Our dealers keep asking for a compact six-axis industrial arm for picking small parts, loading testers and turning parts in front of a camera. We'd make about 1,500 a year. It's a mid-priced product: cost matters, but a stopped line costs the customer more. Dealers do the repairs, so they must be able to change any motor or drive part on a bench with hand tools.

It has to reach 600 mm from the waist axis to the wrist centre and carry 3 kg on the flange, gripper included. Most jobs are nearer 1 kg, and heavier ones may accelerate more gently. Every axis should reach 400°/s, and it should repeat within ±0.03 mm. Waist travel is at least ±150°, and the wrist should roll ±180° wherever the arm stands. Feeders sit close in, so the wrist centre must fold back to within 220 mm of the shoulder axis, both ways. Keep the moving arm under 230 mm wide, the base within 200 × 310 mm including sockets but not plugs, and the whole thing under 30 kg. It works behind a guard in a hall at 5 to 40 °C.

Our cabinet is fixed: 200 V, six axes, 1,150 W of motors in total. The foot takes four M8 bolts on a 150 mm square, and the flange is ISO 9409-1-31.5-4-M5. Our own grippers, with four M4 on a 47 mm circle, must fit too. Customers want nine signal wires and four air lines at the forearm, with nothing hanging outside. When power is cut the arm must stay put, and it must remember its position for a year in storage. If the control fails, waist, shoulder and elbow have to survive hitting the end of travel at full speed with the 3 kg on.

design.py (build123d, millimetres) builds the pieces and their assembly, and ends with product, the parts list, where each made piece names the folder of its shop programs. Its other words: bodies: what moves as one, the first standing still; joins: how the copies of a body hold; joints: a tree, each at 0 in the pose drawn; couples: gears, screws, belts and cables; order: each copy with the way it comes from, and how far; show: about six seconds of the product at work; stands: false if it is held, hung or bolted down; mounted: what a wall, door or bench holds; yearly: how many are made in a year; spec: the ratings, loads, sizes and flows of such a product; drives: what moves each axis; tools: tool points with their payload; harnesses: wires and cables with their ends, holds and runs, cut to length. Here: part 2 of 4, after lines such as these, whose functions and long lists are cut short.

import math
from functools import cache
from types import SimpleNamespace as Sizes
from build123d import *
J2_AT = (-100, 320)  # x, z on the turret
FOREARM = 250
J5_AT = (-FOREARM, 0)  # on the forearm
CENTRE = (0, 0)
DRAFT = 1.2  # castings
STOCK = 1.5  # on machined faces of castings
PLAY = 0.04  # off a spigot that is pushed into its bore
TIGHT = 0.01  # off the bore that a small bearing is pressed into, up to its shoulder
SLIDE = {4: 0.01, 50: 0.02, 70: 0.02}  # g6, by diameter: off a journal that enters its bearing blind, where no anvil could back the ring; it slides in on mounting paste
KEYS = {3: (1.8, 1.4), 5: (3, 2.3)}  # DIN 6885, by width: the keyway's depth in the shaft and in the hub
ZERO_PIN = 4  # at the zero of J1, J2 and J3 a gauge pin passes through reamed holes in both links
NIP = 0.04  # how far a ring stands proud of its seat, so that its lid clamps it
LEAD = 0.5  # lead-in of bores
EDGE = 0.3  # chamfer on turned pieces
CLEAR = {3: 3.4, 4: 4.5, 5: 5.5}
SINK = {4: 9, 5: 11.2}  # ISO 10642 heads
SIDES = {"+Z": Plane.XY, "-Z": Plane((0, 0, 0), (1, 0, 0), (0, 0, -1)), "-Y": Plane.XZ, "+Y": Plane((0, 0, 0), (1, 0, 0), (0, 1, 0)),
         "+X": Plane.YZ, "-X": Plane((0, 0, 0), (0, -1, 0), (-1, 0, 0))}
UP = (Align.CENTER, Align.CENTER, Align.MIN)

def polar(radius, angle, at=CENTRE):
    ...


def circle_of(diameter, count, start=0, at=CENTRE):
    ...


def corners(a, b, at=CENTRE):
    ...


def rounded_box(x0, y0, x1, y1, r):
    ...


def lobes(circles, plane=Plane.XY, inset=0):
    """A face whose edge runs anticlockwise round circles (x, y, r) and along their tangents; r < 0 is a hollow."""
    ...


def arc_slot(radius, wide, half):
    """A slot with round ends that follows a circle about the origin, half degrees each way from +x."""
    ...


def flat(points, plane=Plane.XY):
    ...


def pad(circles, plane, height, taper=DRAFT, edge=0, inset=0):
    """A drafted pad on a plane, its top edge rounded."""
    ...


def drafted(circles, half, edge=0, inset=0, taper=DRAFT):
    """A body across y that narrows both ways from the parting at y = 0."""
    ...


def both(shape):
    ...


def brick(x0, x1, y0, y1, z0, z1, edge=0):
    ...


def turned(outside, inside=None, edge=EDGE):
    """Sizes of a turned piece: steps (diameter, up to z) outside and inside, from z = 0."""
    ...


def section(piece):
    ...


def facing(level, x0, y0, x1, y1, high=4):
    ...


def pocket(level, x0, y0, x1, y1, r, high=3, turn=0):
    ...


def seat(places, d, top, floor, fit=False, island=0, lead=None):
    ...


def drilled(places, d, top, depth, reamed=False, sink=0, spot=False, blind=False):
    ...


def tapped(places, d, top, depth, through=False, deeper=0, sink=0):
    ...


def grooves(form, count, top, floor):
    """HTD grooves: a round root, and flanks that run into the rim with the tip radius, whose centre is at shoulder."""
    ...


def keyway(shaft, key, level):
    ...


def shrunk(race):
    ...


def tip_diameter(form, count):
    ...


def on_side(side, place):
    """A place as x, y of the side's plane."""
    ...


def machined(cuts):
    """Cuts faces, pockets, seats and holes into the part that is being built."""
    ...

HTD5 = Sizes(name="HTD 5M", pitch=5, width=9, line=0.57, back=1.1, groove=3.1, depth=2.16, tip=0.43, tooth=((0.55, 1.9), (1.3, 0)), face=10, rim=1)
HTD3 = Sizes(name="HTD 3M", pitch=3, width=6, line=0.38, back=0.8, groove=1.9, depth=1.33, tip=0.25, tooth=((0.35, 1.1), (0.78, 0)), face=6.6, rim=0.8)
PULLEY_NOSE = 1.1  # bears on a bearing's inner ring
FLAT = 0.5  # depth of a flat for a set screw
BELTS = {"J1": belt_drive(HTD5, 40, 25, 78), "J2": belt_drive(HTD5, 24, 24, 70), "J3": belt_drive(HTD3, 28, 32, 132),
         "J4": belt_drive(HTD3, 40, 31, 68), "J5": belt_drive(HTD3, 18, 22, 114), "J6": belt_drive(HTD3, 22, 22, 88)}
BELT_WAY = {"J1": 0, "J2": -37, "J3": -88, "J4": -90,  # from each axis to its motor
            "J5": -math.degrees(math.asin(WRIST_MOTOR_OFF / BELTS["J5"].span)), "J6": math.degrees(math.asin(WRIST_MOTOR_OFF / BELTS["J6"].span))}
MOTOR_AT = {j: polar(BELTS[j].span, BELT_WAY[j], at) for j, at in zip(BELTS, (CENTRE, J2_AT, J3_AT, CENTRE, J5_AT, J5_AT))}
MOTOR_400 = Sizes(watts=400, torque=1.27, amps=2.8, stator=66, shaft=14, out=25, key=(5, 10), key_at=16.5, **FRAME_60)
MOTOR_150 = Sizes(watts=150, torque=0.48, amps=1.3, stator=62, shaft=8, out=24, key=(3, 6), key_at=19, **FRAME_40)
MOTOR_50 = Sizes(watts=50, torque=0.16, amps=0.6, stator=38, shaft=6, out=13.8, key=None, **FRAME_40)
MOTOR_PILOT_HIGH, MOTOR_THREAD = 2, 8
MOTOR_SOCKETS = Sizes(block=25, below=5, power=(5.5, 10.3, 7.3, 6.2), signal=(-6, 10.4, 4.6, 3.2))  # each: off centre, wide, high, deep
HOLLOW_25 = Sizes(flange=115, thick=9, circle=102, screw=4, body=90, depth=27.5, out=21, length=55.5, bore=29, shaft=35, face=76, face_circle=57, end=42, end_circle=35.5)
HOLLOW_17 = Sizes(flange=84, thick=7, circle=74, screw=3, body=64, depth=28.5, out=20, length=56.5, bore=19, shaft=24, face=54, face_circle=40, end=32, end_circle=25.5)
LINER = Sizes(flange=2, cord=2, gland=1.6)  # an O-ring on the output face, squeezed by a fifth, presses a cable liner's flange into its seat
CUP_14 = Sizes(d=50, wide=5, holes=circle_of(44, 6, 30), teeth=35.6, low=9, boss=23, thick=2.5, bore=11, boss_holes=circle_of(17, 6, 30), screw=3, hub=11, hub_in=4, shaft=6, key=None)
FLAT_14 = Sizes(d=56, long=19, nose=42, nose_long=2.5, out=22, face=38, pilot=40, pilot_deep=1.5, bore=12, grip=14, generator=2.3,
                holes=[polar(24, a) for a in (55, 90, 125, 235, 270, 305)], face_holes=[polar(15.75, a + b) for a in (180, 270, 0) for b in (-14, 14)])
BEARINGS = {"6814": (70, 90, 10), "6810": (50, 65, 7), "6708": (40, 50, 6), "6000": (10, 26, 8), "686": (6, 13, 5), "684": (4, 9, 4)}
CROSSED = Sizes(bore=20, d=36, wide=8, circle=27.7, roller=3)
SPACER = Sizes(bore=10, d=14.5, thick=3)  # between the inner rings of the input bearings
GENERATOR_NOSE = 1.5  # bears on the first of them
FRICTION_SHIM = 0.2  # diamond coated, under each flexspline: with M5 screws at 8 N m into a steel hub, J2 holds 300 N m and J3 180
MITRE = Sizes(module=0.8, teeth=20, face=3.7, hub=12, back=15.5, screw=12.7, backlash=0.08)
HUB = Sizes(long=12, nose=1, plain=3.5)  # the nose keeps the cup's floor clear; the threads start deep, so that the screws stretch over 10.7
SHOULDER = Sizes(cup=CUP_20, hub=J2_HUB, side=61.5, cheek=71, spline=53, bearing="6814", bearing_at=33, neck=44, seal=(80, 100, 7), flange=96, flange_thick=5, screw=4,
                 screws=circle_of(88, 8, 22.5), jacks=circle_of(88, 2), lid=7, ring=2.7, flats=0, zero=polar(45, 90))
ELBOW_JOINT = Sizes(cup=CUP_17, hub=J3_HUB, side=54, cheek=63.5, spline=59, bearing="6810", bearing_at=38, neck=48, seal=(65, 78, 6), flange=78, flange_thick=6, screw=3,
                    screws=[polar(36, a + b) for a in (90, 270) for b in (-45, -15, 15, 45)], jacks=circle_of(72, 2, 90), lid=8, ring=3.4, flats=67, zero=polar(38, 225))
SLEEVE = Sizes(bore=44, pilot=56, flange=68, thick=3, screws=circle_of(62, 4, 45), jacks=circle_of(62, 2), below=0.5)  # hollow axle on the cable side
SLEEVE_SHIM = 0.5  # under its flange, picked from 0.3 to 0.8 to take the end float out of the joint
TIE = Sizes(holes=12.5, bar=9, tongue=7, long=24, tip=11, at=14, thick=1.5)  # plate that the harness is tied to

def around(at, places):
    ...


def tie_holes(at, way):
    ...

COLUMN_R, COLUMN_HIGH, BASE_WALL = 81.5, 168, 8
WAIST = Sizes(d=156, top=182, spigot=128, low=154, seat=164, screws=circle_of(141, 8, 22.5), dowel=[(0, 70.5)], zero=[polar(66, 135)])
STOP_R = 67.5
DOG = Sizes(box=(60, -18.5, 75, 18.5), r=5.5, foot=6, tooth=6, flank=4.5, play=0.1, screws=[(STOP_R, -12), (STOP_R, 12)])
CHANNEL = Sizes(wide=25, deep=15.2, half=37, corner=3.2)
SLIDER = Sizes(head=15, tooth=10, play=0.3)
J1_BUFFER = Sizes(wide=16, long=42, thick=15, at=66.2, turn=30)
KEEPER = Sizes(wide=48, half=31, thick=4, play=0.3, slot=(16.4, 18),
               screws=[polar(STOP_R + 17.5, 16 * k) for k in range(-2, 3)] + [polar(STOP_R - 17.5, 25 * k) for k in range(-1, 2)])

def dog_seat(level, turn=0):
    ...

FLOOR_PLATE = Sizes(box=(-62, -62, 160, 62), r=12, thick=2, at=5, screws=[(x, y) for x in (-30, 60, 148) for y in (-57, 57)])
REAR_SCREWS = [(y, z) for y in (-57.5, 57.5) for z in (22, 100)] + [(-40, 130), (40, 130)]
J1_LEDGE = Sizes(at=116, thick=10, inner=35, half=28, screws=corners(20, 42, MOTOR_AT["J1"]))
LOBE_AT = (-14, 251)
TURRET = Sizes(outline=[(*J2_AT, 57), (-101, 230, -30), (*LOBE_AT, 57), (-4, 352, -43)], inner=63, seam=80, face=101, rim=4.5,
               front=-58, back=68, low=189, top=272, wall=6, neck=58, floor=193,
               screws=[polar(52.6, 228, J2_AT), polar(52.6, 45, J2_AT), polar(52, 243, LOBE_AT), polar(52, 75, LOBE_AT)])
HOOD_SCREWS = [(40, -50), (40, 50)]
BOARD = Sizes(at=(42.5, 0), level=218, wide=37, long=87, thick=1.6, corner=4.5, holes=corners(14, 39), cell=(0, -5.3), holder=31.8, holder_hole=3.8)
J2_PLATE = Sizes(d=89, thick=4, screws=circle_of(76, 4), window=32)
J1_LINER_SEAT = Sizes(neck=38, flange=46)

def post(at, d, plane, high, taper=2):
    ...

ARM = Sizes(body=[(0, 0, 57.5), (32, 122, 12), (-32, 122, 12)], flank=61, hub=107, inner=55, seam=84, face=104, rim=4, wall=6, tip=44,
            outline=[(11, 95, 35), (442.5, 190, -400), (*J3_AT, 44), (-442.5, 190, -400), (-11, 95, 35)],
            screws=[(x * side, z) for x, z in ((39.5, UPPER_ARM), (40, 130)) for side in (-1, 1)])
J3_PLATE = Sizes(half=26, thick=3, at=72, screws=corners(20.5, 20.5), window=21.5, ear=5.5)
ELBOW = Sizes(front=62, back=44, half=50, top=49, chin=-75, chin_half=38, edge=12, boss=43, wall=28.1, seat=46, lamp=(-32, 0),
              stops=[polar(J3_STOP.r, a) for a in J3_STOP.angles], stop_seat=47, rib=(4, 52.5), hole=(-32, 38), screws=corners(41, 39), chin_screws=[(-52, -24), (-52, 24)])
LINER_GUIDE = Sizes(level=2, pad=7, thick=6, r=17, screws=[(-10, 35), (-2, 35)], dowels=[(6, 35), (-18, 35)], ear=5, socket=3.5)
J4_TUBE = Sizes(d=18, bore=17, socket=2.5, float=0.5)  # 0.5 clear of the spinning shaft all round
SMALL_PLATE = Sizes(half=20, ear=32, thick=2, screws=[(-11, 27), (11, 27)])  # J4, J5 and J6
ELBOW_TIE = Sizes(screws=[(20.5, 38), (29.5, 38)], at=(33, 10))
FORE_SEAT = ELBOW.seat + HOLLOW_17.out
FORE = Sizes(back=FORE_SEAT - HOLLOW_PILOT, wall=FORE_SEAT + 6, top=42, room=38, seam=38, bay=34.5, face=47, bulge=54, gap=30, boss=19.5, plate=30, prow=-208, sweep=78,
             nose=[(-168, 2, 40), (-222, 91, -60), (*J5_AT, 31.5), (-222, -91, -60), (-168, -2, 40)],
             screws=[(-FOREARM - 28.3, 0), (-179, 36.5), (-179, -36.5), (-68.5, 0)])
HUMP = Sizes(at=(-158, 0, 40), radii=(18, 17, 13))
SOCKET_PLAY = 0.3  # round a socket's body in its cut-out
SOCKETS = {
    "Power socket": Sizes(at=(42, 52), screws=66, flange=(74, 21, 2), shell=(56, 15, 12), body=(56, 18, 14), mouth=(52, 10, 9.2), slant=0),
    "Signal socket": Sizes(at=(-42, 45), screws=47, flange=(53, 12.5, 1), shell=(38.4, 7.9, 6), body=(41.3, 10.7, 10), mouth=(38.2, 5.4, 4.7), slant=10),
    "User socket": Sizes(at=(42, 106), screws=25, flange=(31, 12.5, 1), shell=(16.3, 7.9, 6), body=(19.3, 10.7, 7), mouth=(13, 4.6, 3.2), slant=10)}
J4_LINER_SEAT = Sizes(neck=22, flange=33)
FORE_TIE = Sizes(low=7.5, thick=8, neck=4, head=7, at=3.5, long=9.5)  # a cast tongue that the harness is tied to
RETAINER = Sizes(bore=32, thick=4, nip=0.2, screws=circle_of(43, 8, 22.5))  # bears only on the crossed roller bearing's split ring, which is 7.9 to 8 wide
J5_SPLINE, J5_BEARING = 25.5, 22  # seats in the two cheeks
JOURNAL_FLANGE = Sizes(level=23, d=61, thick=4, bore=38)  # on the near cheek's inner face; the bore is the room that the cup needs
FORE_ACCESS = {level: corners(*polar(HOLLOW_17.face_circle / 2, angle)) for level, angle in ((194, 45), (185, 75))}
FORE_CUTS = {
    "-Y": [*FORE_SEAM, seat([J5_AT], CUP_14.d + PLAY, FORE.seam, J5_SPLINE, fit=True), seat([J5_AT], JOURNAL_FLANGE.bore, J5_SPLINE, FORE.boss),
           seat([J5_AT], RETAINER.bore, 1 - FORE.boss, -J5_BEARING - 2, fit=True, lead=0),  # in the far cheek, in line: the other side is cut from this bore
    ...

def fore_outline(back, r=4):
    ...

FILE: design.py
@cache
def forearm_skin():
    with BuildPart() as skin:
        add(drafted(fore_outline(FORE.back - STOCK, 3), FORE.seam + STOCK, inset=-FORE.seam * math.tan(math.radians(DRAFT))))
        with BuildSketch(Plane.XZ.shift_origin(HUMP.at)):
            Ellipse(HUMP.radii[0], HUMP.radii[2])
            Rectangle(30, 30, align=Align.MIN, mode=Mode.INTERSECT)
        revolve(axis=Axis(HUMP.at, (0, 0, 1)))
    return skin.part


@cache
def forearm_room():
    """The fork's gap with the scoops that the bent wrist lies in."""
    f, (x5, z5), (x6, z6) = FORE, MOTOR_AT["J5"], MOTOR_AT["J6"]
    front, floor, t, tip = x6 - 21.5, Plane.XZ.offset(f.bay), FORE_TIE, -f.wall - FORE_TIE.long
    with BuildPart() as gap:
        add(brick(-300, f.prow, -f.gap - 0.3, f.gap + 0.3, -60, 60, 3))
        for up in (1, -1):
            add(Solid.make_cylinder(f.gap - 0.2, f.sweep, Plane((-FOREARM, 0, 0), (-1, 0, up), (1, 0, up))))
        add(Solid.make_cylinder(f.sweep - 0.5, 80, Plane((-FOREARM, 40, 0), (-1, 0, 0), (0, -1, 0))), mode=Mode.INTERSECT)
        near, far = (post(J5_AT, 62, Plane.XZ.offset(level), 20, 0.1) for level in (JOURNAL_FLANGE.level - STOCK, f.boss))
        add([near, far.mirror(Plane.XZ)], mode=Mode.SUBTRACT)
    with BuildPart() as room:
        add(pad(fore_outline(f.wall - 3, 7), floor, 10, 0, inset=4.2))
        mirror(about=Plane.XZ)
        extrude(lobes([(-f.wall - 3, 3 - f.room, 3), (-f.wall - 3, f.room - 3, 3), (front + 3, f.room - 3, 3), (front - 4, 15, -4), (-196, 0, 6), (front - 4, -15, -4),
                       (front + 3, 3 - f.room, 3)], Plane.XZ), f.seam + 2, both=True)
        add([side for at in f.screws for side in both(post(at, 7, floor, 10, 0.1))], mode=Mode.SUBTRACT)
        add([brick(x5 - 23, x1, -f.plate - STOCK, 6 - f.plate, z5 + 21.5, z1, 1.4) for x1, z1 in ((-f.back, z5 + 33), (x5 - 18, 45))], mode=Mode.SUBTRACT)
        add(brick(x6 - 18, x6 + 18, f.plate - 6, f.plate + STOCK, -45, z6 - 21.5, 1.4), mode=Mode.SUBTRACT)
        add([post(J5_AT, d, Plane.XZ.offset(level), 42 - level, 0.1) for d, level in ((34, 10), (46, J5_SPLINE + STOCK))])
        add([post(J5_AT, d, Plane.XZ.offset(level), 42 - level, 0.1).mirror(Plane.XZ) for d, level in ((29, 10), (33, J5_BEARING + STOCK), (46, J5_BEARING + CROSSED.wide + STOCK))])
        add([brick(tip, x, -half, half, t.low, t.low + t.thick, 1) for x, half in ((-f.back, t.neck), (tip + 3, t.head))], mode=Mode.SUBTRACT)
        add(gap.part)
        add([Solid.make_cylinder(3.6, 10, SIDES["-X"].offset(level).shift_origin((-level, y, z))) for level, places in FORE_ACCESS.items() for y, z in places])
    return room.part


def make_forearm():
    with BuildPart() as forearm:
        add(forearm_skin())
        add(forearm_room(), mode=Mode.SUBTRACT)
        machined(FORE_CUTS)
    return forearm.part


# ---------------------------------------------------------------- wrist
WRIST = Sizes(drum=29, half=18.5, shoulder=33, face=36, bore=20, pilot=4, thread=6.5, gears=19)
WRIST_SIDE = pocket(WRIST.half, -WRIST.shoulder, -38, 38, 38, 8.5, 10)
WRIST_BOSS = J5_SPLINE - CUP_14.low
WRIST_WEB, WRIST_RACE, WRIST_RACE_AT = WRIST_BOSS - FRICTION_SHIM, shrunk(BEARINGS["6708"][1]), WRIST.half - BEARINGS["6708"][2]
WRIST_FLUTES = Sizes(at=(-7.5, -2.5, 2.5, 7.5), wide=3, floor=26, start=-27, end=15)  # the fine ribs on its back stand between these
WRIST_CUTS = {
    "-X": [facing(WRIST.face, -29, -29, 29, 29), seat([CENTRE], FLAT_14.pilot + 0.2, WRIST.face, WRIST.face - 1.5 + NIP), seat([CENTRE], WRIST.bore, WRIST.face - 1.5 + NIP, 14, fit=True),
           seat([CENTRE], WRIST.gears - 1, 14, 2), tapped(FLAT_14.holes, 3, WRIST.face, 7)],
    "+Y": [WRIST_SIDE, seat([CENTRE], WRIST.gears, WRIST.half, -4), seat([CENTRE], WRIST.bore + PLAY, WRIST.half, WRIST.half - WRIST.pilot, fit=True),
           tapped([CENTRE], WRIST.bore, WRIST.half - WRIST.pilot, WRIST.thread, True)],
    "-Y": [WRIST_SIDE, seat([CENTRE], 30, WRIST.half, WRIST_WEB), seat([CENTRE], WRIST_RACE, WRIST.half, WRIST_RACE_AT, fit=True, island=CUP_14.boss),
           seat([CENTRE], 47.5, WRIST_RACE_AT, 11.5, island=CUP_14.boss), seat([CENTRE], CUP_14.bore, WRIST_WEB, 3.5, fit=True, lead=EDGE),
           tapped(CUP_14.boss_holes, 3, WRIST_WEB, 6.6, deeper=0.8)],
    "+Z": [pocket(WRIST_FLUTES.floor, WRIST_FLUTES.start, y - WRIST_FLUTES.wide / 2, WRIST_FLUTES.end, y + WRIST_FLUTES.wide / 2, 1.45, 3.2) for y in WRIST_FLUTES.at],
}


@cache
def wrist_skin():
    w, half = WRIST, WRIST.half + STOCK
    plan = [(-1, half - 0.3), (STOCK - w.shoulder, half - 0.3), (1 - w.shoulder, 30), (-w.face - 1, 30)]
    with BuildPart() as skin:
        add(Solid.make_cylinder(FLAT_14.d / 2, 45, SIDES["-X"].rotated((20, 0, 0))))
        extrude(flat([*plan, (-w.face - 1.7, 0), *[(x, -y) for x, y in plan[::-1]]]), 40, both=True, mode=Mode.INTERSECT)
        add(both(post(CENTRE, 2 * w.drum - 1, Plane.XZ, half, DRAFT)))
    return skin.part


@cache
def wrist_room():  # the two bores as they are cored
    with BuildPart() as room:
        add([Solid.make_cylinder(7.5, 52, SIDES["-X"]), Solid.make_cylinder(8, 36, SIDES["+Y"].offset(-2.5))])
    return room.part


def make_wrist():
    with BuildPart() as wrist:
        add(wrist_skin())
        add(wrist_room(), mode=Mode.SUBTRACT)
        machined(WRIST_CUTS)
    return wrist.part


# ---------------------------------------------------------------- moulded covers: the seam lies on z = 0
COVER_WALL, COVER_FOOT = 2.5, 3
FORE_COVER_WALL, FORE_COVER_FOOT = 2, 2.5
# Each cover is gated on a small flat land on its outer wall that faces down or into a gap: the vestige stands free, and the seam stays flat.
GATE = Sizes(wide=10, high=1.25, proud=0.2)
ARM_COVER_TIP = ((279, 20), (295, 9))  # the facet across its end
FORE_BULGE = ((-178, 40.5), (-164, 32))  # front end and half height, at its root and on its face
HOOD = Sizes(side=[(TURRET.front + 1.4, 0), (TURRET.back, 0), (TURRET.back - 0.5, 8), (48, 21), (-17, 21), (TURRET.front + 1.7, 2.7)], half=61.5, boss=9)
HOOD_NOTCH = [(-44, 0), (28, 0), (20, 9.5), (-35.5, 9.5)]  # over the J2 motor
ELBOW_COVER = Sizes(deep=48, slopes=[((49, 10), (14, 48)), ((-76, 27), (-65, 48))])  # room for the J4 motor and the harness loop


def notch(at, way, r, floor, high, taper):
    """A screw's recess, open toward way and wider at the top."""
    spread = high * math.tan(math.radians(taper))
    far = polar(14, way, at)
    return pad([(at[0], -at[1], r + spread), (far[0], -far[1], r + spread)], SIDES["-Z"].offset(-floor - high), high, taper)


def inside_corners(room):
    """The sharp ridges of a cover's room above the seam, where its walls and bosses meet."""
    def is_ridge(edge):
        normals = [face.normal_at(edge @ 0.5) for face in room.faces() if edge in face.edges()]
        apart = normals[0] - normals[-1]
        return apart.length > 0.2 and not room.is_inside(edge @ 0.5 + apart.normalized() * 0.1)

    return room.edges().filter_by(lambda edge: (edge @ 0.5).Z > 0.01).filter_by(is_ridge)


def gate_on(body, side, along=0):
    """The gate's place on the seam, so far along one side of a cover, with x pointing outward."""
    plane = SIDES[side]
    edge = plane.to_local_coords(body).bounding_box().max.Z + GATE.proud
    return Plane(plane.from_local_coords((*on_side(side, (along, 0)), edge)), plane.z_dir, (0, 0, 1))


def gate_land(gate, out=0):
    return gate * brick(-1.5, out, -GATE.wide / 2, GATE.wide / 2, 0, GATE.high)


def cover_form(outside, inside, screws, screw, side="-Y", along=0, wall=COVER_WALL, foot=COVER_FOOT):
    """A cover's outer body and its room, with a recessed seat for each screw (place, open side) and its inside corners rounded by half the wall."""
    r, gate = screw + 0.4, gate_on(outside, side, along)
    with BuildPart() as skin:
        add([outside, gate_land(gate)])
        add([notch(at, way, r, foot, 50, 1.5) for at, way in screws], mode=Mode.SUBTRACT)
    with BuildPart() as room:
        add(inside)
        add([notch(at, way, r + wall - 0.4, -1, 50, 1.5) for at, way in screws], mode=Mode.SUBTRACT)
        fillet(inside_corners(room.solid()), wall / 2)
    return Sizes(skin=skin.part, room=room.part, gate=gate, holes=[post(at, CLEAR[screw], Plane.XY, foot, 1) for at, _ in screws])


def moulded(form):
    with BuildPart() as cover:
        add(form.skin)
        add(form.room, mode=Mode.SUBTRACT)
        add(form.holes, mode=Mode.SUBTRACT)
    return cover.part


def heading(a, b):
    return math.degrees(math.atan2(b[1] - a[1], b[0] - a[0]))


@cache
def turret_cover_form():
    t, high = TURRET, TURRET.face - TURRET.seam
    screws = [(at, heading(middle, at)) for at, middle in zip(t.screws, (J2_AT, J2_AT, LOBE_AT, LOBE_AT))]
    return cover_form(pad(t.outline, Plane.XY, high, 12, 4), pad(t.outline, Plane.XY, high - COVER_WALL, 12, 1.5, COVER_WALL), screws, 4, along=LOBE_AT[0])


def make_turret_belt_cover():
    return moulded(turret_cover_form())


def make_turret_cable_cover():
    with BuildPart() as cover:
        mirror(make_turret_belt_cover(), about=Plane.XZ)
    return cover.part


def arm_cover_body(inset):
    (y0, z0), (y1, z1) = ARM_COVER_TIP
    drop = inset * math.hypot(1, (z1 - z0) / (y1 - y0))
    with BuildPart() as body:
        add(pad(ARM.outline, Plane.XY, ARM.face - ARM.seam - inset, 8, 4 - inset, inset))
        extrude(flat([(2 * y0 - y1, 2 * z0 - z1 - drop), (y1, z1 - drop), (y1, 40)], Plane.YZ), 60, both=True, mode=Mode.SUBTRACT)
    return body.part


@cache
def arm_cover_form():
    return cover_form(arm_cover_body(0), arm_cover_body(COVER_WALL), [(at, 180 * (at[0] < 0)) for at in ARM.screws], 4)


def make_upper_arm_cover():
    return moulded(arm_cover_form())


def fore_cover_body(inset):
    f, ((x0, y0), (x1, y1)) = FORE, FORE_BULGE
    high, root = f.bulge - f.seam, 3
    with BuildPart() as body:
        add(pad(fore_outline(f.back, 5), Plane.XY, f.face - f.seam - inset, 8, 3.5 - inset, inset))
        loft([lobes(rounded_box(x0 - 6 + 1.8 * inset, -y0 + 1.2 * inset, -f.back - 0.8 - inset, y0 - 1.2 * inset, 5), Plane.XY.offset(root)),
              lobes(rounded_box(x1 + 1.8 * inset, -y1 + 1.2 * inset, -f.back - 2 - inset, y1 - 1.2 * inset, 3), Plane.XY.offset(high))], ruled=True)
        add(pad(fore_outline(f.back, 5), Plane.XY, high - inset, 2, 0, inset - 0.1), mode=Mode.INTERSECT)
    return body.part


@cache
def fore_cover_form():
    return cover_form(fore_cover_body(0), fore_cover_body(FORE_COVER_WALL), list(zip(FORE.screws, (180, 90, -90, 0))), 3, "+X", FORE.top / 2, FORE_COVER_WALL, FORE_COVER_FOOT)


def make_forearm_cover():
    return moulded(fore_cover_form())


def elbow_cover_body(inset):
    e = ELBOW
    right = [(e.chin_half - 8, e.chin + 8.7, 8), (e.chin_half + 4, -e.top - 3.5, -4), (e.half - e.edge, 1 + e.edge - e.top, e.edge), (e.half - e.edge, e.top - e.edge - 1, e.edge)]
    with BuildPart() as body:
        add(pad(right + [(-x, y, r) for x, y, r in right[::-1]], Plane.XY, ELBOW_COVER.deep - inset, 2, 5.5 - inset, inset))
        for (y0, z0), (y1, z1) in ELBOW_COVER.slopes:
            drop = inset * math.hypot(1, (z1 - z0) / (y1 - y0))
            extrude(flat([(y0, z0 - drop), (y0, 90), (2 * y1 - y0, 2 * z1 - z0 - drop)], Plane.YZ), 60, both=True, mode=Mode.SUBTRACT)
    return body.part


@cache
def elbow_cover_form():
    return cover_form(elbow_cover_body(0), elbow_cover_body(COVER_WALL), [(at, heading(CENTRE, at)) for at in ELBOW.screws], 4)


def make_elbow_cover():
    return moulded(elbow_cover_form())


def hood_body(inset):
    with BuildPart() as body:
        with BuildSketch(Plane.XZ):
            Polygon((TURRET.front + 0.8, -6), (TURRET.back + 0.375, -6), *HOOD.side[2:], align=None)
            if inset:
                offset(amount=-inset)
        extrude(amount=70, both=True)
        extrude(flat([(inset - HOOD.half, 0), (HOOD.half - inset, 0), (HOOD.half - inset - 1.5, 30), (inset + 1.5 - HOOD.half, 30)], Plane.YZ), 90, both=True, mode=Mode.INTERSECT)
    return body.part


@cache
def hood_form():
    high = HOOD.side[3][1]
    with BuildPart() as room:
        add(hood_body(COVER_WALL))
        add([post((x, -y), HOOD.boss - 1, SIDES["-Z"].offset(-high), high, 1) for x, y in HOOD_SCREWS], mode=Mode.SUBTRACT)
        fillet(inside_corners(room.solid()), COVER_WALL / 2)
    with BuildPart() as skin:
        add(hood_body(0))
        gate = gate_on(skin.part, "+Y")
        add(gate_land(gate))
    gap = Solid.extrude(flat(HOOD_NOTCH, Plane.XZ.offset(HOOD.half - 4)), (0, -6, 0))
    return Sizes(skin=skin.part, room=room.part, gate=gate, holes=[skin.part & gap, *[post(at, CLEAR[4], Plane.XY, high, 0.6) for at in HOOD_SCREWS]])


def make_turret_hood():
    return moulded(hood_form())


# ---------------------------------------------------------------- turned pieces
def with_holes(shape, cuts=None):
    with BuildPart() as piece:
        revolve(section(shape), Axis.Z)
        machined(cuts or {})
    return piece.part


WAIST_HIGH, WAIST_RIM, WAIST_FLOOR, WAIST_SINK = WAIST.top - WAIST.low, WAIST.top - COLUMN_HIGH, WAIST.seat - WAIST.low, 5.5
WAIST_RING = turned([(WAIST.spigot - 3 * PLAY, COLUMN_HIGH - WAIST.low), (WAIST.d, WAIST_HIGH)], [(HOLLOW_25.body + PLAY, WAIST_FLOOR), (HOLLOW_25.flange + 1, WAIST_HIGH)], 0.8)
WAIST_RING_CUTS = {"+Z": [seat(WAIST.screws, 10, WAIST_HIGH, WAIST_HIGH - WAIST_SINK), drilled(WAIST.screws, CLEAR[5], WAIST_HIGH - WAIST_SINK, WAIST_RIM - WAIST_SINK),
                          tapped(circle_of(HOLLOW_25.circle, 12, 15), 4, WAIST_FLOOR, WAIST_FLOOR, True),
                          drilled(WAIST.dowel, 5, WAIST_HIGH, WAIST_RIM, reamed=True), drilled(WAIST.zero, ZERO_PIN, WAIST_HIGH, 8, reamed=True, blind=True),
                          dog_seat(WAIST_HIGH, 180), tapped([(-x, y) for x, y in DOG.screws], 5, WAIST_HIGH - DOG.foot, WAIST_RIM - DOG.foot, True)]}


def make_waist_ring():
    return with_holes(WAIST_RING, WAIST_RING_CUTS)


DOG_CUTS = {"+Z": [pocket(DOG.foot, 52, 0, 84, 22, 6.5, DOG.tooth, DOG.flank), pocket(DOG.foot, 52, -22, 84, 0, 6.5, DOG.tooth, -DOG.flank),
                   drilled(DOG.screws, CLEAR[5], DOG.foot, DOG.foot, sink=SINK[5])]}


def make_stop_dog():  # the J1 axis is its origin, so the tooth's flanks are radial
    with BuildPart() as dog:
        extrude(lobes(rounded_box(*DOG.box, DOG.r)), DOG.foot + DOG.tooth)
        machined(DOG_CUTS)
    return dog.part


SLIDER_CUTS = {"+Z": [pocket(SLIDER.head, 48, 0, 88, 22, 6.5, SLIDER.tooth, DOG.flank), pocket(SLIDER.head, 48, -22, 88, 0, 6.5, SLIDER.tooth, -DOG.flank),
                      *[pocket(SLIDER.head, x, -14, x + 14, 14, 6.5, SLIDER.tooth) for x in (DOG.box[0] - 14, DOG.box[2])]]}


def slider_blank():
    """A piece of a ring, with an end square to each buffer."""
    b, half = J1_BUFFER, CHANNEL.wide / 2 - SLIDER.play
    ends = [polar(along, b.turn, polar(b.long / 2, b.turn - 90)) for along in (45, 95)]
    with BuildPart() as blank:
        with BuildSketch() as outline:
            Polygon(*[(x, -y) for x, y in ends], *ends[::-1], align=None)
            Circle(STOP_R + half, mode=Mode.INTERSECT)
            Circle(STOP_R - half, mode=Mode.SUBTRACT)
            fillet([corner for corner in outline.vertices() if abs(corner.Y) > 1], 1)
        extrude(amount=SLIDER.head + SLIDER.tooth)
    return blank.part


def make_stop_slider():
    with BuildPart() as slider:
        add(slider_blank())
        machined(SLIDER_CUTS)
    return slider.part


KEEPER_CUTS = {"+Z": [drilled(KEEPER.screws, CLEAR[5], KEEPER.thick, KEEPER.thick, sink=SINK[5])]}


def keeper_blank():
    with BuildPart() as blank:
        with BuildSketch():
            add(arc_slot(STOP_R, KEEPER.wide, KEEPER.half))
            add(arc_slot(STOP_R, *KEEPER.slot), mode=Mode.SUBTRACT)
        extrude(amount=KEEPER.thick)
    return blank.part


def make_slider_keeper():  # closes the channel from below
    with BuildPart() as keeper:
        add(keeper_blank())
        machined(KEEPER_CUTS)
    return keeper.part


def input_end(unit):
    """Where a hollow reducer's input face lies, from its seat."""
    return unit.out + 1 - unit.length


J1_WEB, J1_TEETH, J4_WEB, J4_TEETH = 8.5, 11, 8, 7.2
J1_PULLEY = turned([(tip_diameter(HTD5, BELTS["J1"].driven), J1_TEETH), (66, J1_WEB + 5)], [(HOLLOW_25.bore, J1_WEB), (HOLLOW_25.end + PLAY, J1_WEB + 5)])
J1_PULLEY_CUTS = {"-Z": [grooves(HTD5, BELTS["J1"].driven, 0, -J1_TEETH), drilled(circle_of(HOLLOW_25.end_circle, 6), CLEAR[3], 0, J1_WEB)]}
J4_PULLEY = turned([(tip_diameter(HTD3, BELTS["J4"].driven), J4_TEETH), (41, 10)], [(HOLLOW_17.bore + 1, J4_WEB), (HOLLOW_17.end + PLAY, 10)])
J4_PULLEY_CUTS = {"-Z": [grooves(HTD3, BELTS["J4"].driven, 0, -J4_TEETH), drilled(circle_of(HOLLOW_17.end_circle, 6), CLEAR[3], 0, J4_WEB)]}


def make_j1_pulley():
    return with_holes(J1_PULLEY, J1_PULLEY_CUTS)


def make_j4_pulley():
    return with_holes(J4_PULLEY, J4_PULLEY_CUTS)


LINER_TUBE = 70  # from a liner's flange through the spinning shaft and its pulley


def liner(seat_in, tube, bore, flange_at, mouth):
    """A flange with its neck, and a bell mouth through points (r, z) from the flange."""
    top = flange_at + mouth[-1][1]
    shape = turned([*[(tube, flange_at)] * bool(flange_at), (seat_in.flange, flange_at + LINER.flange), (seat_in.neck - PLAY, top)], [(bore, top)])
    shape.inside[2:] = [(r, flange_at + z) for r, z in mouth]
    return shape


J1_LINER = liner(J1_LINER_SEAT, HOLLOW_25.bore - 2, 24, LINER_TUBE, [(12, 1.5), (12.3, 1.8), (13.5, 4.5), (16, 7)])
J4_LINER_MOUTH = liner(J4_LINER_SEAT, 0, J4_TUBE.d - 0.08, 0, [(J4_TUBE.d / 2 - 0.04, J4_TUBE.socket), (J4_TUBE.bore / 2, J4_TUBE.socket), (J4_TUBE.bore / 2, 3.6), (9.7, 5)])
J4_TUBE_BACK = LINER_GUIDE.level + LINER_GUIDE.socket - J4_TUBE.float
J4_TUBE_LONG = J4_TUBE_BACK + FORE_SEAT + LINER.gland + J4_TUBE.socket
GUIDE_OUTLINE = [(*CENTRE, LINER_GUIDE.r), *[(*at, LINER_GUIDE.ear) for at in LINER_GUIDE.dowels]]
GUIDE_CUTS = {"-Z": [seat([CENTRE], J4_TUBE.d + 0.2, 0, -LINER_GUIDE.socket, fit=True), seat([CENTRE], J4_TUBE.bore, -LINER_GUIDE.socket, -LINER_GUIDE.thick - 0.5),
                     drilled(LINER_GUIDE.screws, CLEAR[3], 0, LINER_GUIDE.thick), drilled(LINER_GUIDE.dowels, 5, 0, LINER_GUIDE.thick, reamed=True)],
              "+Z": [seat([CENTRE], J4_TUBE.bore, LINER_GUIDE.thick, LINER_GUIDE.socket, lead=1.5)]}


def make_j1_liner():
    return with_holes(J1_LINER)


def make_j4_liner():  # drawn tube, held at both ends
    return ring(J4_TUBE.bore, J4_TUBE.d, J4_TUBE_LONG)


def make_j4_liner_mouth():
    return with_holes(J4_LINER_MOUTH)


def make_j4_liner_guide():  # also keeps the harness off the pulley's screws
    with BuildPart() as guide:
        extrude(lobes(GUIDE_OUTLINE), LINER_GUIDE.thick)
        machined(GUIDE_CUTS)
    return guide.part


def stub_housing(j):  # carries the joint's bearing and seal outside and the circular spline inside; two threads jack it out
    d, _, wide = BEARINGS[j.bearing]
    cheek_at, spline = j.cheek - j.bearing_at, j.spline - j.bearing_at
    top = cheek_at + j.flange_thick
    shape = turned([(d - SLIDE[d], wide), (d + 4, j.neck - j.bearing_at), (j.seal[0] - PLAY, cheek_at), (j.flange, top)], [(round(j.cup.teeth + 2), spline), (j.cup.d + PLAY, top)], LEAD)
    flats = [pocket(cheek_at - 0.2, x, -28, x + 12, 28, 5.5, j.flange_thick + 0.2) for x in (j.flats / 2, -j.flats / 2 - 12) if j.flats]
    return shape, {"+Z": [drilled(j.screws, CLEAR[j.screw], top, j.flange_thick), tapped(j.cup.holes, 3, spline, 6.3), tapped(j.jacks, j.screw, top, j.flange_thick, True), *flats]}


def input_stack(j):
    """Levels above the circular spline: first bearing, second bearing, the housing's top."""
    first, wide = GENERATOR_NOSE, BEARINGS["6000"][2]
    return first, first + wide + SPACER.thick, first + 2 * wide + SPACER.thick


def input_housing(j):
    _, second, top = input_stack(j)
    race = shrunk(BEARINGS["6000"][1])
    shape = turned([(j.cup.d, j.lid), (36, top)], [(round(j.cup.teeth + 2), 1), (race, second - SPACER.thick), (22.5, second), (race, top)])
    return shape, {"-Z": [drilled(j.cup.holes, CLEAR[3], 0, j.lid)]}


def flexspline_ring(j):  # centres the flexspline and spreads its screws' load
    top = 3 + j.cup.thick + j.ring
    return turned([(j.cup.bore - PLAY, top - j.ring), (j.cup.boss + 1, top)]), {"+Z": [drilled(j.cup.boss_holes, CLEAR[j.cup.screw], top, j.ring)]}


def flexspline_hub(j):
    h, flange, start = j.hub, HUB.long - HUB.nose, HUB.long - HUB.plain
    shape = turned([(h.pilot - PLAY / 2, flange - h.thick), (h.d, flange), (j.cup.boss, HUB.long)], [(j.cup.bore - 3, start), (j.cup.bore, HUB.long)], 0.2)
    return shape, {"+Z": [seat(j.cup.boss_holes, CLEAR[j.cup.screw], HUB.long, start), tapped(j.cup.boss_holes, j.cup.screw, start, start, True),
                          drilled(h.screws, CLEAR[h.screw], flange, h.thick, sink=SINK[h.screw])]}


def flats_at(d, levels):
    return {"+X": [pocket(d / 2 - FLAT, -5, z - 2.2, 5, z + 2.2, 2.15, FLAT) for z in levels]}


def pulley_middle(form):
    return PULLEY_NOSE + form.rim + form.face / 2


SHAFT_HEAD, END_WASHER = 2, 1.5


def input_keys(j, form):
    """Levels on the input shaft: the middles of the generator's key and the pulley's, and the shaft's end."""
    lid = SHAFT_HEAD + j.cup.hub_in + j.cup.wide
    pulley, long = lid + input_stack(j)[2], pulley_middle(form) + form.face / 2 - 0.3
    return (SHAFT_HEAD + lid + GENERATOR_NOSE) / 2, round(pulley + long / 2 - 0.3, 1), round(pulley + long, 1)


def input_shaft(j, form):
    *keys, top = input_keys(j, form)
    return turned([(14, SHAFT_HEAD), (j.cup.shaft, top)]), {"+X": [keyway(j.cup.shaft, j.cup.key, level) for level in keys], "+Z": [tapped([CENTRE], 4, top, 8.5)]}


def make_j2_stub_housing():
    return with_holes(*stub_housing(SHOULDER))


def make_j3_stub_housing():
    return with_holes(*stub_housing(ELBOW_JOINT))


def make_j2_input_housing():
    return with_holes(*input_housing(SHOULDER))


def make_j3_input_housing():
    return with_holes(*input_housing(ELBOW_JOINT))


def make_j2_flexspline_ring():
    return with_holes(*flexspline_ring(SHOULDER))


def make_j3_flexspline_ring():
    return with_holes(*flexspline_ring(ELBOW_JOINT))


def make_j2_flexspline_hub():
    return with_holes(*flexspline_hub(SHOULDER))


def make_j3_flexspline_hub():
    return with_holes(*flexspline_hub(ELBOW_JOINT))


def make_j2_input_shaft():
    return with_holes(*input_shaft(SHOULDER, HTD5))


def make_j3_input_shaft():
    return with_holes(*input_shaft(ELBOW_JOINT, HTD3))


SLEEVE_IN = BEARINGS["6810"][2] + SLEEVE.below  # how far it reaches into the inner link
SLEEVE_SEAT = SHOULDER.cheek - SHOULDER.side + SLEEVE_IN + SLEEVE_SHIM

CABLE_SLEEVE = turned([(BEARINGS["6810"][0], BEARINGS["6810"][2]), (54, SLEEVE_IN + 1), (SLEEVE.pilot - PLAY, SLEEVE_SEAT), (SLEEVE.flange, SLEEVE_SEAT + SLEEVE.thick)],
                      [(SLEEVE.bore, SLEEVE_SEAT + SLEEVE.thick)], 0.6)
CABLE_SLEEVE_CUTS = {"+Z": [drilled(SLEEVE.screws, CLEAR[3], CABLE_SLEEVE.length, SLEEVE.thick), tapped(SLEEVE.jacks, 3, CABLE_SLEEVE.length, SLEEVE.thick, True)]}


def make_cable_sleeve():
    return with_holes(CABLE_SLEEVE, CABLE_SLEEVE_CUTS)


def flat_ring(d, bore, thick, holes, screw=3):
    with BuildPart() as plate:
        with BuildSketch():
            Circle(d / 2)
            Circle(bore / 2, mode=Mode.SUBTRACT)
            with Locations(*holes):
                Circle(CLEAR[screw] / 2, mode=Mode.SUBTRACT)
        extrude(amount=thick)
    return plate.part


def make_sleeve_shim():
    return flat_ring(SLEEVE.flange, SLEEVE.pilot + 0.6, SLEEVE_SHIM, SLEEVE.screws)


# The wrist's inside. Levels count from the wrist's centre
WRIST_BEARING, J5_INPUT_BEARING = 34.5, J5_SPLINE + CUP_14.wide + BEARINGS["686"][2]  # outer faces of the bearings under the two pulleys
SMALL_RACE = BEARINGS["686"][1] - TIGHT
WRIST_BELT, J5_BELT = WRIST_BEARING + pulley_middle(HTD3), J5_INPUT_BEARING + pulley_middle(HTD3)
WRIST_SHAFT_END = WRIST_BELT + HTD3.face / 2
J5_RING_AT, TRUNNION_AT, MITRE_SHAFT_AT, J6_HOUSING_AT, J5_LID = WRIST_BOSS - 2, 9.5, 6.5, 14.5, 3
J6_BEARING, J6_SET_SCREW = WRIST.face + FLAT_14.pilot_deep, WRIST.face + 10
# The J5 shaft stands between its two bearings: the housing's lip takes the generator's thrust outward, the pilot bearing inward.
J5_SHIM = Sizes(bore=7, d=8.5, thick=0.5, float=0.05)  # under the pilot bearing, picked from 0.1 to 0.9 in steps of 0.05 to leave this end float
J5_PILOT_AT = WRIST_BOSS - J5_SHIM.float
J5_RING = turned([(CUP_14.bore - PLAY, 4.5), (CUP_14.boss, 6)], [(J5_SHIM.bore, J5_PILOT_AT - J5_SHIM.thick - J5_RING_AT), (BEARINGS["684"][1] - TIGHT, 6)], 0.2)
J5_RING_CUTS = {"+Z": [drilled(CUP_14.boss_holes, CLEAR[3], J5_RING.length, 1.5)]}
J5_HOUSING = turned([(CUP_14.d, J5_LID), (18, 5.8)], [(37, 0.5), (SMALL_RACE, 5), (10.5, 5.8)])
J5_HOUSING_CUTS = {"-Z": [drilled(CUP_14.holes, CLEAR[3], 0, J5_LID)]}
J5_SHAFT = turned([(4 - SLIDE[4], 4), (5.2, 4.6), (6, J5_BELT + HTD3.face / 2 - WRIST_BOSS)], edge=0.2)
J5_SHAFT_CUTS = flats_at(6, (J5_SPLINE - CUP_14.hub_in / 2 - WRIST_BOSS, J5_BELT - WRIST_BOSS))
# The journal carries the wrist's second bearing on a thick ring beyond the flexspline. It goes into the fork with the wrist and finds its own centre;
# the spline's screws then draw its flange against the cheek, where friction holds 2 kN.
JOURNAL_AT = 12
JOURNAL_LONG = JOURNAL_FLANGE.level - JOURNAL_AT
JOURNAL = turned([(BEARINGS["6708"][0], JOURNAL_LONG - JOURNAL_FLANGE.thick), (JOURNAL_FLANGE.d, JOURNAL_LONG)],
                 [(CUP_14.boss + 3, WRIST_BOSS - 1 - JOURNAL_AT), (JOURNAL_FLANGE.bore, JOURNAL_LONG)])
JOURNAL_CUTS = {"+Z": [tapped(CUP_14.holes, 3, JOURNAL_LONG, JOURNAL_FLANGE.thick, True)]}
TRUNNION_THREAD = 5  # five turns, as in a bearing's lock nut; tightened to 25 N m
TRUNNION_RELIEF = Sizes(d=18.4, wide=1.5)  # the thread runs out into it, so the head clamps inner ring and collar with 1.5 of travel to spare
TRUNNION = turned([(WRIST.bore, J5_BEARING + CROSSED.wide - TRUNNION_AT), (24, WRIST_BEARING - TRUNNION_AT)], [(14, 6.5), (SMALL_RACE, 11.5), (11, 20), (SMALL_RACE, WRIST_BEARING - TRUNNION_AT)], 0.4)
TRUNNION_CUTS = {"+Z": [pocket(TRUNNION.length - 3.5, 10.5, -10, 17.5, 10, 3.2, 3.5, 60 * k) for k in range(6)]}  # hexagon for a 21 mm socket
COLLAR = turned([(RETAINER.bore - 0.6, 2.8), (24, J5_BEARING - WRIST.half)], [(WRIST.bore + 0.1, J5_BEARING - WRIST.half)], 0.2)  # its rim is a gap seal in the cheek
CROSS_SHAFT = turned([(6, WRIST_SHAFT_END - MITRE_SHAFT_AT)])
CROSS_SHAFT_CUTS = flats_at(6, (MITRE.screw - MITRE_SHAFT_AT, WRIST_BELT - MITRE_SHAFT_AT))
J6_SHAFT = turned([(6, J6_SET_SCREW + 3 - MITRE_SHAFT_AT)])
J6_SHAFT_CUTS = flats_at(6, (MITRE.screw - MITRE_SHAFT_AT, J6_SET_SCREW - MITRE_SHAFT_AT))
J6_HOUSING = turned([(WRIST.bore - PLAY, 20), (FLAT_14.pilot, J6_BEARING - J6_HOUSING_AT)], [(SMALL_RACE, 6.5), (11, 18), (SMALL_RACE, J6_BEARING - J6_HOUSING_AT)])


def make_j5_flexspline_ring():
    return with_holes(J5_RING, J5_RING_CUTS)


def make_j5_input_housing():
    return with_holes(J5_HOUSING, J5_HOUSING_CUTS)


def make_j5_input_shaft():
    return with_holes(J5_SHAFT, J5_SHAFT_CUTS)


def make_wrist_trunnion():
    with BuildPart() as trunnion:
        add(with_holes(TRUNNION, TRUNNION_CUTS))
        add(ring(TRUNNION_RELIEF.d, WRIST.bore + 1, TRUNNION_THREAD + TRUNNION_RELIEF.wide, TRUNNION_THREAD), mode=Mode.SUBTRACT)
    return trunnion.part


def make_wrist_collar():
    return with_holes(COLLAR)


def make_wrist_journal():
    return with_holes(JOURNAL, JOURNAL_CUTS)


def make_bearing_retainer():
    return flat_ring(CUP_14.d, RETAINER.bore, RETAINER.thick, RETAINER.screws)


def make_cross_shaft():
    return with_holes(CROSS_SHAFT, CROSS_SHAFT_CUTS)


def make_j6_input_shaft():
    return with_holes(J6_SHAFT, J6_SHAFT_CUTS)


def make_j6_input_housing():
    return with_holes(J6_HOUSING)


# The tool face has the threads, pin hole, recess and outer rim of ISO 9409-1-31.5-4-M5; the wider collar behind it covers the dust ring.
TOOL_FACE = Sizes(screws=circle_of(31.5, 4, 45), pin=[(0, 15.75)], recess=20, rim=40, sink=3.2, spigot=3)
DUST_RING = turned([(54, FLAT_14.nose_long)], [(FLAT_14.nose - 0.06, FLAT_14.nose_long)], 0.1)
TOOL_FLANGE = turned([(FLAT_14.bore - PLAY, 2), (57, 4), (TOOL_FACE.rim, 9)], [(8, 5), (TOOL_FACE.recess, 9)], LEAD)
TOOL_FLANGE_CUTS = {"+Z": [seat(FLAT_14.face_holes, 6, 9, 9 - TOOL_FACE.sink), drilled(FLAT_14.face_holes, CLEAR[3], 9 - TOOL_FACE.sink, 7 - TOOL_FACE.sink),
                           tapped(TOOL_FACE.screws, 5, 9, 7, True), drilled(TOOL_FACE.pin, 5, 9, 7, reamed=True)]}
ADAPTER = turned([(TOOL_FACE.recess - PLAY, TOOL_FACE.spigot), (58, 9)], [(16, 9)], LEAD)
GRIPPER_SCREWS, GRIPPER_PIN = circle_of(47, 4), [polar(23.5, 22.5)]  # the bore centres a gripper and the pin clocks it
ADAPTER_CUTS = {"+Z": [drilled(TOOL_FACE.screws, CLEAR[5], 9, 6, sink=SINK[5]), drilled(TOOL_FACE.pin, 4.97, 9, 6, reamed=True), tapped(GRIPPER_SCREWS, 4, 9, 6, True),
                       drilled(GRIPPER_PIN, 4, 9, 6, reamed=True)]}


def make_dust_ring():
    return with_holes(DUST_RING)


def make_tool_flange():
    return with_holes(TOOL_FLANGE, TOOL_FLANGE_CUTS)


def make_tool_adapter():
    return with_holes(ADAPTER, ADAPTER_CUTS)


# ---------------------------------------------------------------- laser-cut plates
TENSION = 2.4  # how far a motor plate slides in its slots
J1_PLATE = Sizes(box=(-31, -49, 31, 49, 8), thick=4)
SOCKET_PLATE = Sizes(outline=[(58.5, 11, 5), (58.5, 106, 5), (53, 133, 5), (-53, 133, 5), (-58.5, 106, 5), (-58.5, 11, 5)], thick=3, unions=corners(6.5, 8, (-40, 90)))


def socket_screws(socket):
    return [(0, socket.screws / 2), (0, -socket.screws / 2)]


def motor_plate(outline, thick, motor, slots, way, start=45):
    with BuildPart() as plate:
        with BuildSketch():
            add(lobes(outline) if len(outline) > 1 else Face(Wire.make_circle(outline[0][2])))
            Circle(motor.pilot / 2 + 0.15, mode=Mode.SUBTRACT)
            with PolarLocations(motor.circle / 2, 4, start):
                Circle(CLEAR[motor.screw] / 2, mode=Mode.SUBTRACT)
            with Locations(*slots):
                SlotCenterToCenter(TENSION, CLEAR[4], way, mode=Mode.SUBTRACT)
        extrude(amount=thick)
    return plate.part


def make_j1_motor_plate():
    return motor_plate(rounded_box(*J1_PLATE.box), J1_PLATE.thick, MOTOR_400, around(polar(-BELTS["J1"].span, 0), J1_LEDGE.screws), BELT_WAY["J1"])


def make_j2_motor_plate():
    return motor_plate([(0, 0, J2_PLATE.d / 2)], J2_PLATE.thick, MOTOR_400, J2_PLATE.screws, BELT_WAY["J2"])


def make_j3_motor_plate():
    half, ears = J3_PLATE.half, [(*at, J3_PLATE.ear) for at in circle_of(MOTOR_150.circle, 4)]
    outline = [circle for pair in zip(ears, rounded_box(-half, -half, half, half, 5)) for circle in pair]
    return motor_plate(outline, J3_PLATE.thick, MOTOR_150, J3_PLATE.screws, BELT_WAY["J3"], 0)


def make_small_motor_plate():
    half = SMALL_PLATE.half
    return motor_plate(rounded_box(-half, -half, half, SMALL_PLATE.ear, 3.5), SMALL_PLATE.thick, MOTOR_50, SMALL_PLATE.screws, 0)


def make_floor_plate():
    with BuildPart() as plate:
        with BuildSketch():
            add(lobes(rounded_box(*FLOOR_PLATE.box, FLOOR_PLATE.r), inset=0.5))
            with Locations(*FLOOR_PLATE.screws):
                Circle(CLEAR[4] / 2, mode=Mode.SUBTRACT)
        extrude(amount=FLOOR_PLATE.thick)
    return plate.part


SOCKET_PLATE_TAPS = {3: [place for s in SOCKETS.values() for place in around(s.at, socket_screws(s))], 6: SOCKET_PLATE.unions}


def make_socket_plate():
    with BuildPart() as plate:
        with BuildSketch():
            add(lobes(SOCKET_PLATE.outline))
            with Locations(*REAR_SCREWS):
                Circle(CLEAR[4] / 2, mode=Mode.SUBTRACT)
            for socket in SOCKETS.values():
                with Locations(socket.at):
                    RectangleRounded(socket.body[1] + 2 * SOCKET_PLAY, socket.body[0] + 2 * SOCKET_PLAY, 1.5, mode=Mode.SUBTRACT)
            for d, places in SOCKET_PLATE_TAPS.items():
                with Locations(*places):
                    Circle(d / 2, mode=Mode.SUBTRACT)
        extrude(amount=SOCKET_PLATE.thick)
    return plate.part


def make_tie_plate():
    with BuildPart() as plate:
        with BuildSketch() as blank:
            Rectangle(TIE.bar, 2 * TIE.holes + TIE.bar)
            Rectangle(TIE.long, TIE.tongue, align=(Align.MIN, Align.CENTER))
            with Locations((TIE.long, 0)):
                Rectangle(4, TIE.tip + 1, align=(Align.MAX, Align.CENTER))
            fillet(blank.vertices(), 1)
            with Locations(*tie_holes(CENTRE, 0)):
                Circle(CLEAR[3] / 2, mode=Mode.SUBTRACT)
        extrude(amount=TIE.thick)
    return plate.part


ELBOW_TIE_OUTLINE = [(16.5, 42), (16.5, 34), (29.5, 20), (29.5, 6), (27, 6), (27, 3), (39, 3), (39, 6), (36.5, 6), (36.5, 28), (33.5, 33), (33.5, 42)]


def make_elbow_tie_plate():
    with BuildPart() as plate:
        with BuildSketch() as blank:
            Polygon(*ELBOW_TIE_OUTLINE, align=None)
            fillet(blank.vertices(), 1)
            with Locations(*ELBOW_TIE.screws):
                Circle(CLEAR[3] / 2, mode=Mode.SUBTRACT)
        extrude(amount=TIE.thick)
    return plate.part


def make_battery_board():
    with BuildPart() as board:
        with BuildSketch():
            RectangleRounded(BOARD.wide, BOARD.long, BOARD.corner)
            with Locations(*BOARD.holes):
                Circle(1.6, mode=Mode.SUBTRACT)
            with Locations(*circle_of(BOARD.holder, 2, 90, BOARD.cell)):
                Circle(BOARD.holder_hole / 2, mode=Mode.SUBTRACT)
        extrude(amount=BOARD.thick)
    return board.part


# ---------------------------------------------------------------- bought pieces
def ring(bore, d, high, low=0):
    with BuildPart() as piece:
        revolve(flat([(bore / 2, low), (d / 2, low), (d / 2, high), (bore / 2, high)], Plane.XZ), Axis.Z)
    return piece.part


HEADS = {("ISO4762", 3): (5.5, 3, 2.5), ("ISO4762", 4): (7, 4, 3), ("ISO4762", 5): (8.5, 5, 4), ("ISO4762", 6): (10, 6, 5), ("ISO4762", 8): (13, 8, 6), ("ISO7380", 3): (5.7, 1.65, 2),
         ("ISO7380", 4): (7.6, 2.2, 2.5), ("ISO10642", 4): (SINK[4], 0, 2.5), ("ISO10642", 5): (SINK[5], 0, 3),
         ("ISO4026", 3): (3, 0, 1.5), ("ISO4026", 4): (4, 0, 2), ("ISO4026", 5): (5, 0, 2.5)}  # across, high, key
SCREW_NAMES = {"ISO4762": "Cap screw", "ISO7380": "Button screw", "ISO10642": "Countersunk screw", "ISO4026": "Set screw"}


def make_screw(standard, d, length):
    across, high, key = HEADS[standard, d]
    r, a, tip = d / 2, across / 2, 0.12 * d
    head = {"ISO4762": [(r, 0), (a, 0), (a, 0.9 * high), (a - 0.1 * high, high)], "ISO10642": [(r, r - a), (a, 0)], "ISO4026": [(r, 0)], "ISO7380": [(r, 0), (a, 0), (a, 0.15 * high)]}[standard]
    with BuildPart() as screw:
        with BuildSketch(Plane.XZ):
            with BuildLine():
                Polyline((0, high), (0, -length), (r - tip, -length), (r, tip - length), *head)
                if standard == "ISO7380":
                    RadiusArc(head[-1], (0.7 * key, high), -d)
                    head.append((0.7 * key, high))
                Line(head[-1], (0, high))
            make_face()
        revolve(axis=Axis.Z)
        with BuildSketch(Plane.XY.offset(high)):
            RegularPolygon(key / 2, 6, major_radius=False)
        extrude(amount=-0.6 * key, mode=Mode.SUBTRACT)
    return screw.part


def make_bearing_ring(name, outer):
    """The balls of the large ones are drawn as one ridge on the inner ring."""
    bore, d, wide = BEARINGS[name]
    split = bore + 0.32 * (d - bore)
    with BuildPart() as piece:
        add(with_holes(turned([(d, wide)], [(split + 0.1, wide)], 0.2)) if outer else ring(bore, split, wide))
        if bore >= 20:
            r, h = split / 2, wide / 4 + 0.1 * outer
            revolve(flat([(r - 0.5, wide / 2 - h - 0.5), (r + h, wide / 2), (r - 0.5, wide / 2 + h + 0.5)], Plane.XZ), Axis.Z, mode=Mode.SUBTRACT if outer else Mode.ADD)
    return piece.part


def make_crossed_roller_ring(outer):
    """The row of rollers is drawn as one ridge on the inner ring."""
    b = CROSSED
    p, h, c, side, rim = b.circle / 2, 0.707 * b.roller, b.wide / 2, 0.25 if outer else -0.25, (b.d if outer else b.bore) / 2
    track = [(p + side + h, c)] if outer else [(p, c - h), (p + h, c), (p, c + h)]
    with BuildPart() as piece:
        revolve(flat([(rim, 0), (p + side, 0), (p + side, c - h), *track, (p + side, c + h), (p + side, b.wide), (rim, b.wide)], Plane.XZ), Axis.Z)
        chamfer(piece.edges().filter_by(GeomType.CIRCLE).group_by(SortBy.RADIUS)[-outer], 0.4)
        add(ring(b.d - 0.8, b.d + 0.8, 1.04 * c, 0.96 * c), mode=Mode.SUBTRACT)
    return piece.part


def make_oil_seal(shaft, d, wide):  # the open side lies on z = 0
    r, out = shaft / 2, d / 2
    with BuildPart() as seal:
        revolve(flat([(out - 0.4, 0), (out, 0.6), (out, wide), (r + 1.2, wide), (r + 1.2, 0.7 * wide), (r, 0.35 * wide), (r + 1.2, 0.6), (r + 2.4, 0.6), (r + 2.4, wide - 1.8),
                      (out - 1.8, wide - 1.8), (out - 1.8, 0)], Plane.XZ), Axis.Z)
    return seal.part


def make_o_ring(outside, cord):
    with BuildPart() as piece:
        Torus((outside - cord) / 2, cord / 2)
    return piece.part


def motor_frame(m, top, long):
    with BuildPart() as frame:
        with BuildSketch(Plane.XY.offset(top)):
            Rectangle(m.side, m.side)
            Circle(m.corner / 2, mode=Mode.INTERSECT)
        extrude(amount=-long)
    return frame.part


def make_motor_stator(m):
    with BuildPart() as stator:
        add(motor_frame(m, 0, m.stator))
        Cylinder(m.pilot / 2, MOTOR_PILOT_HIGH, align=UP)
        Hole(m.shaft / 2 + 0.04)
        add(ring(0, m.side / 2 + 1, -10, 4 - m.stator), mode=Mode.SUBTRACT)
        with PolarLocations(m.circle / 2, 4, 45):
            Hole(m.screw / 2, MOTOR_THREAD)
    return stator.part


def make_motor_brake(m):
    with BuildPart() as brake:
        add(motor_frame(m, -m.stator, m.brake))
        add([ring(0, m.shaft + 1, 0, -m.stator - m.brake), ring(0, 0.75 * m.side + 1, -m.stator - 2.8, -m.stator - 5.2)], mode=Mode.SUBTRACT)
    return brake.part


def motor_socket(m, which):
    """The middle of a socket's mouth; its plug comes out along +x."""
    return m.reach, which[0], MOTOR_SOCKETS.below - m.stator - m.brake - m.encoder


def make_motor_encoder(m):  # with the sockets for power and signal
    top = -m.stator - m.brake
    with BuildPart() as encoder:
        with BuildSketch(Plane.XY.offset(top)):
            Circle(m.cap / 2)
            Rectangle(m.reach, MOTOR_SOCKETS.block, align=(Align.MIN, Align.CENTER))
        extrude(amount=-m.encoder)
        add(ring(0, 0.7 * m.cap + 1, top, top - 6), mode=Mode.SUBTRACT)
        for which in (MOTOR_SOCKETS.power, MOTOR_SOCKETS.signal):
            with Locations(motor_socket(m, which)):
                Box(2 * which[3], which[1], which[2], mode=Mode.SUBTRACT)
    return encoder.part


def make_motor_rotor(m):  # shaft, magnets, brake disc and code disc
    tail = -m.stator - m.brake
    with BuildPart() as rotor:
        add([ring(0, m.shaft, m.out, tail - 4), ring(0, m.side / 2, -10.2, 4.2 - m.stator), ring(0, 0.75 * m.side, -m.stator - 3, -m.stator - 5), ring(0, 0.7 * m.cap, tail - 3, tail - 4.5)])
        with Locations((m.shaft / 2 - FLAT, 0, m.out)):
            Box(m.shaft, m.shaft, 1.1 * m.out, align=(Align.MIN, Align.CENTER, Align.CENTER), mode=Mode.SUBTRACT)
        if m.key:
            machined({"+Y": [keyway(m.shaft, m.key, m.key_at)]})
    return rotor.part


def make_hollow_housing(u):
    with BuildPart() as case:
        add([ring(u.shaft + 0.2, u.body, u.out - 3, -u.depth), ring(u.body - 2, u.flange, u.thick)])
        add(ring(0, u.face + 0.1, u.out, 2.2), mode=Mode.SUBTRACT)
        revolve(flat([(u.face / 2 - 1, 8), (u.face / 2 + 3.1, 12), (u.face / 2 - 1, 16)], Plane.XZ), Axis.Z, mode=Mode.SUBTRACT)
        machined({"+Z": [drilled(circle_of(u.circle, 12, 15), u.screw + 0.5, u.thick, u.thick)]})
    return case.part


def make_hollow_output(u):  # its crossed rollers are drawn as one ridge
    with BuildPart() as disc:
        add(ring(u.shaft + 0.9, u.face, u.out, 2.3))
        revolve(flat([(u.face / 2 - 1, 8.1), (u.face / 2 + 3, 12), (u.face / 2 - 1, 15.9)], Plane.XZ), Axis.Z)
        machined({"+Z": [drilled(circle_of(u.face_circle, 12, 15), u.screw, u.out, 2.2 * u.screw)]})
    return disc.part


def make_hollow_input(u):
    with BuildPart() as shaft:
        add([ring(u.bore, u.shaft, u.out + 1, input_end(u)), ring(u.bore, u.end, -u.depth - 0.4, input_end(u))])
        machined({"-Z": [drilled(circle_of(u.end_circle, 6), 3, -input_end(u), 5)]})
    return shaft.part


def make_circular_spline(cup):  # the fine teeth are drawn as smooth faces
    return with_holes(turned([(cup.d, cup.wide)], [(1.002 * cup.teeth, cup.wide)]), {"+Z": [drilled(cup.holes, 3.5, cup.wide, cup.wide)]})


def make_flexspline(cup):
    r, t, low, b = 0.4965 * cup.teeth, 0.012 * cup.teeth, -cup.low, cup.boss / 2
    with BuildPart() as piece:
        revolve(flat([(cup.bore / 2, low), (b, low), (b, low + t / 2), (r - 4 * t, low + t / 2), (r - t / 2, low + 4 * t), (r - t / 2, -t), (r, 0), (r, cup.wide), (r - 1.5 * t, cup.wide),
                      (r - 1.5 * t, low + 4.5 * t), (r - 4.5 * t, low + 1.5 * t), (b + 0.2, low + 1.5 * t), (b + 0.2, low + cup.thick), (cup.bore / 2, low + cup.thick)], Plane.XZ), Axis.Z)
        machined({"+Z": [drilled(cup.boss_holes, cup.screw + 0.5, low + cup.thick, cup.thick)]})
    return piece.part


def make_friction_shim(cup):
    return flat_ring(cup.boss, cup.bore + 0.2, FRICTION_SHIM, cup.boss_holes, cup.screw)


def cross_hole(d, z, reach):
    return Solid.make_cylinder(d / 2, reach, Plane((0, 0, z), (0, 1, 1), (1, 0, 0)))


def hub_keyway(bore, key):
    wide = key[0]
    return brick(0, bore / 2 + KEYS[wide][1], -wide / 2, wide / 2, -20, 20)


def make_key(wide, long):  # lies along x on z = 0
    with BuildPart() as key:
        with BuildSketch():
            SlotOverall(long, wide)
        extrude(amount=wide)
    return key.part


def wave_generator(teeth, low, high, hubs, shaft, drive):  # drive: its keyway or its set screw's hole; its ellipse of a few tenths isn't drawn
    with BuildPart() as plug:
        add([ring(shaft, 0.95 * teeth, high, low), *[ring(shaft, *hub) for hub in hubs]])
        add([ring(0.77 * teeth, 0.87 * teeth, high, high - 1.5), drive], mode=Mode.SUBTRACT)
    return plug.part


def make_wave_generator(cup):
    nose = (SPACER.d, cup.wide + GENERATOR_NOSE, 2) if cup.key else (8, cup.wide, 2)
    drive = hub_keyway(cup.shaft, cup.key) if cup.key else cross_hole(3, -cup.hub_in / 2, cup.hub / 2 + 0.3)
    return wave_generator(cup.teeth, 0, cup.wide - 0.3, [(cup.hub, 1, -cup.hub_in), nose], cup.shaft, drive)


def make_flat_generator():
    cup = CUP_14
    return wave_generator(cup.teeth, FLAT_14.generator, 8, [(cup.hub, 12, 7), (8, 3, FLAT_14.pilot_deep)], cup.shaft, cross_hole(3, J6_SET_SCREW - WRIST.face, cup.hub / 2 + 0.3))


def make_flat_housing():
    u, top = FLAT_14, FLAT_14.long + FLAT_14.nose_long
    with BuildPart() as case:
        revolve(section(turned([(u.d, u.long), (u.nose, top)], [(u.pilot + PLAY, u.pilot_deep), (CUP_14.teeth + 0.2, 8), (u.face + 0.1, top)])), Axis.Z)
        revolve(flat([(u.face / 2 - 1, 14), (u.face / 2 + 1.6, 16.5), (u.face / 2 - 1, 19)], Plane.XZ), Axis.Z, mode=Mode.SUBTRACT)
        machined({"+Z": [seat(u.holes, 5.8, u.long, u.grip), drilled(u.holes, CLEAR[3], u.grip, u.grip)]})
    return case.part


def make_flat_output():  # flexspline and the inner ring of the output bearing
    u, r, face = FLAT_14, CUP_14.teeth / 2 - 0.1, FLAT_14.face / 2
    with BuildPart() as piece:
        revolve(flat([(0, 14), (r - 0.6, 14), (r - 0.6, 2), (r, 2), (r, 13.5), (face, 13.5), (face, 15.1), (face + 1.5, 16.5), (face, 17.9), (face, u.out), (u.bore / 2, u.out),
                      (u.bore / 2, u.out - 2.5), (0, u.out - 2.5)], Plane.XZ), Axis.Z)
        machined({"+Z": [drilled(u.face_holes, 3, u.out, 5.5)]})
    return piece.part
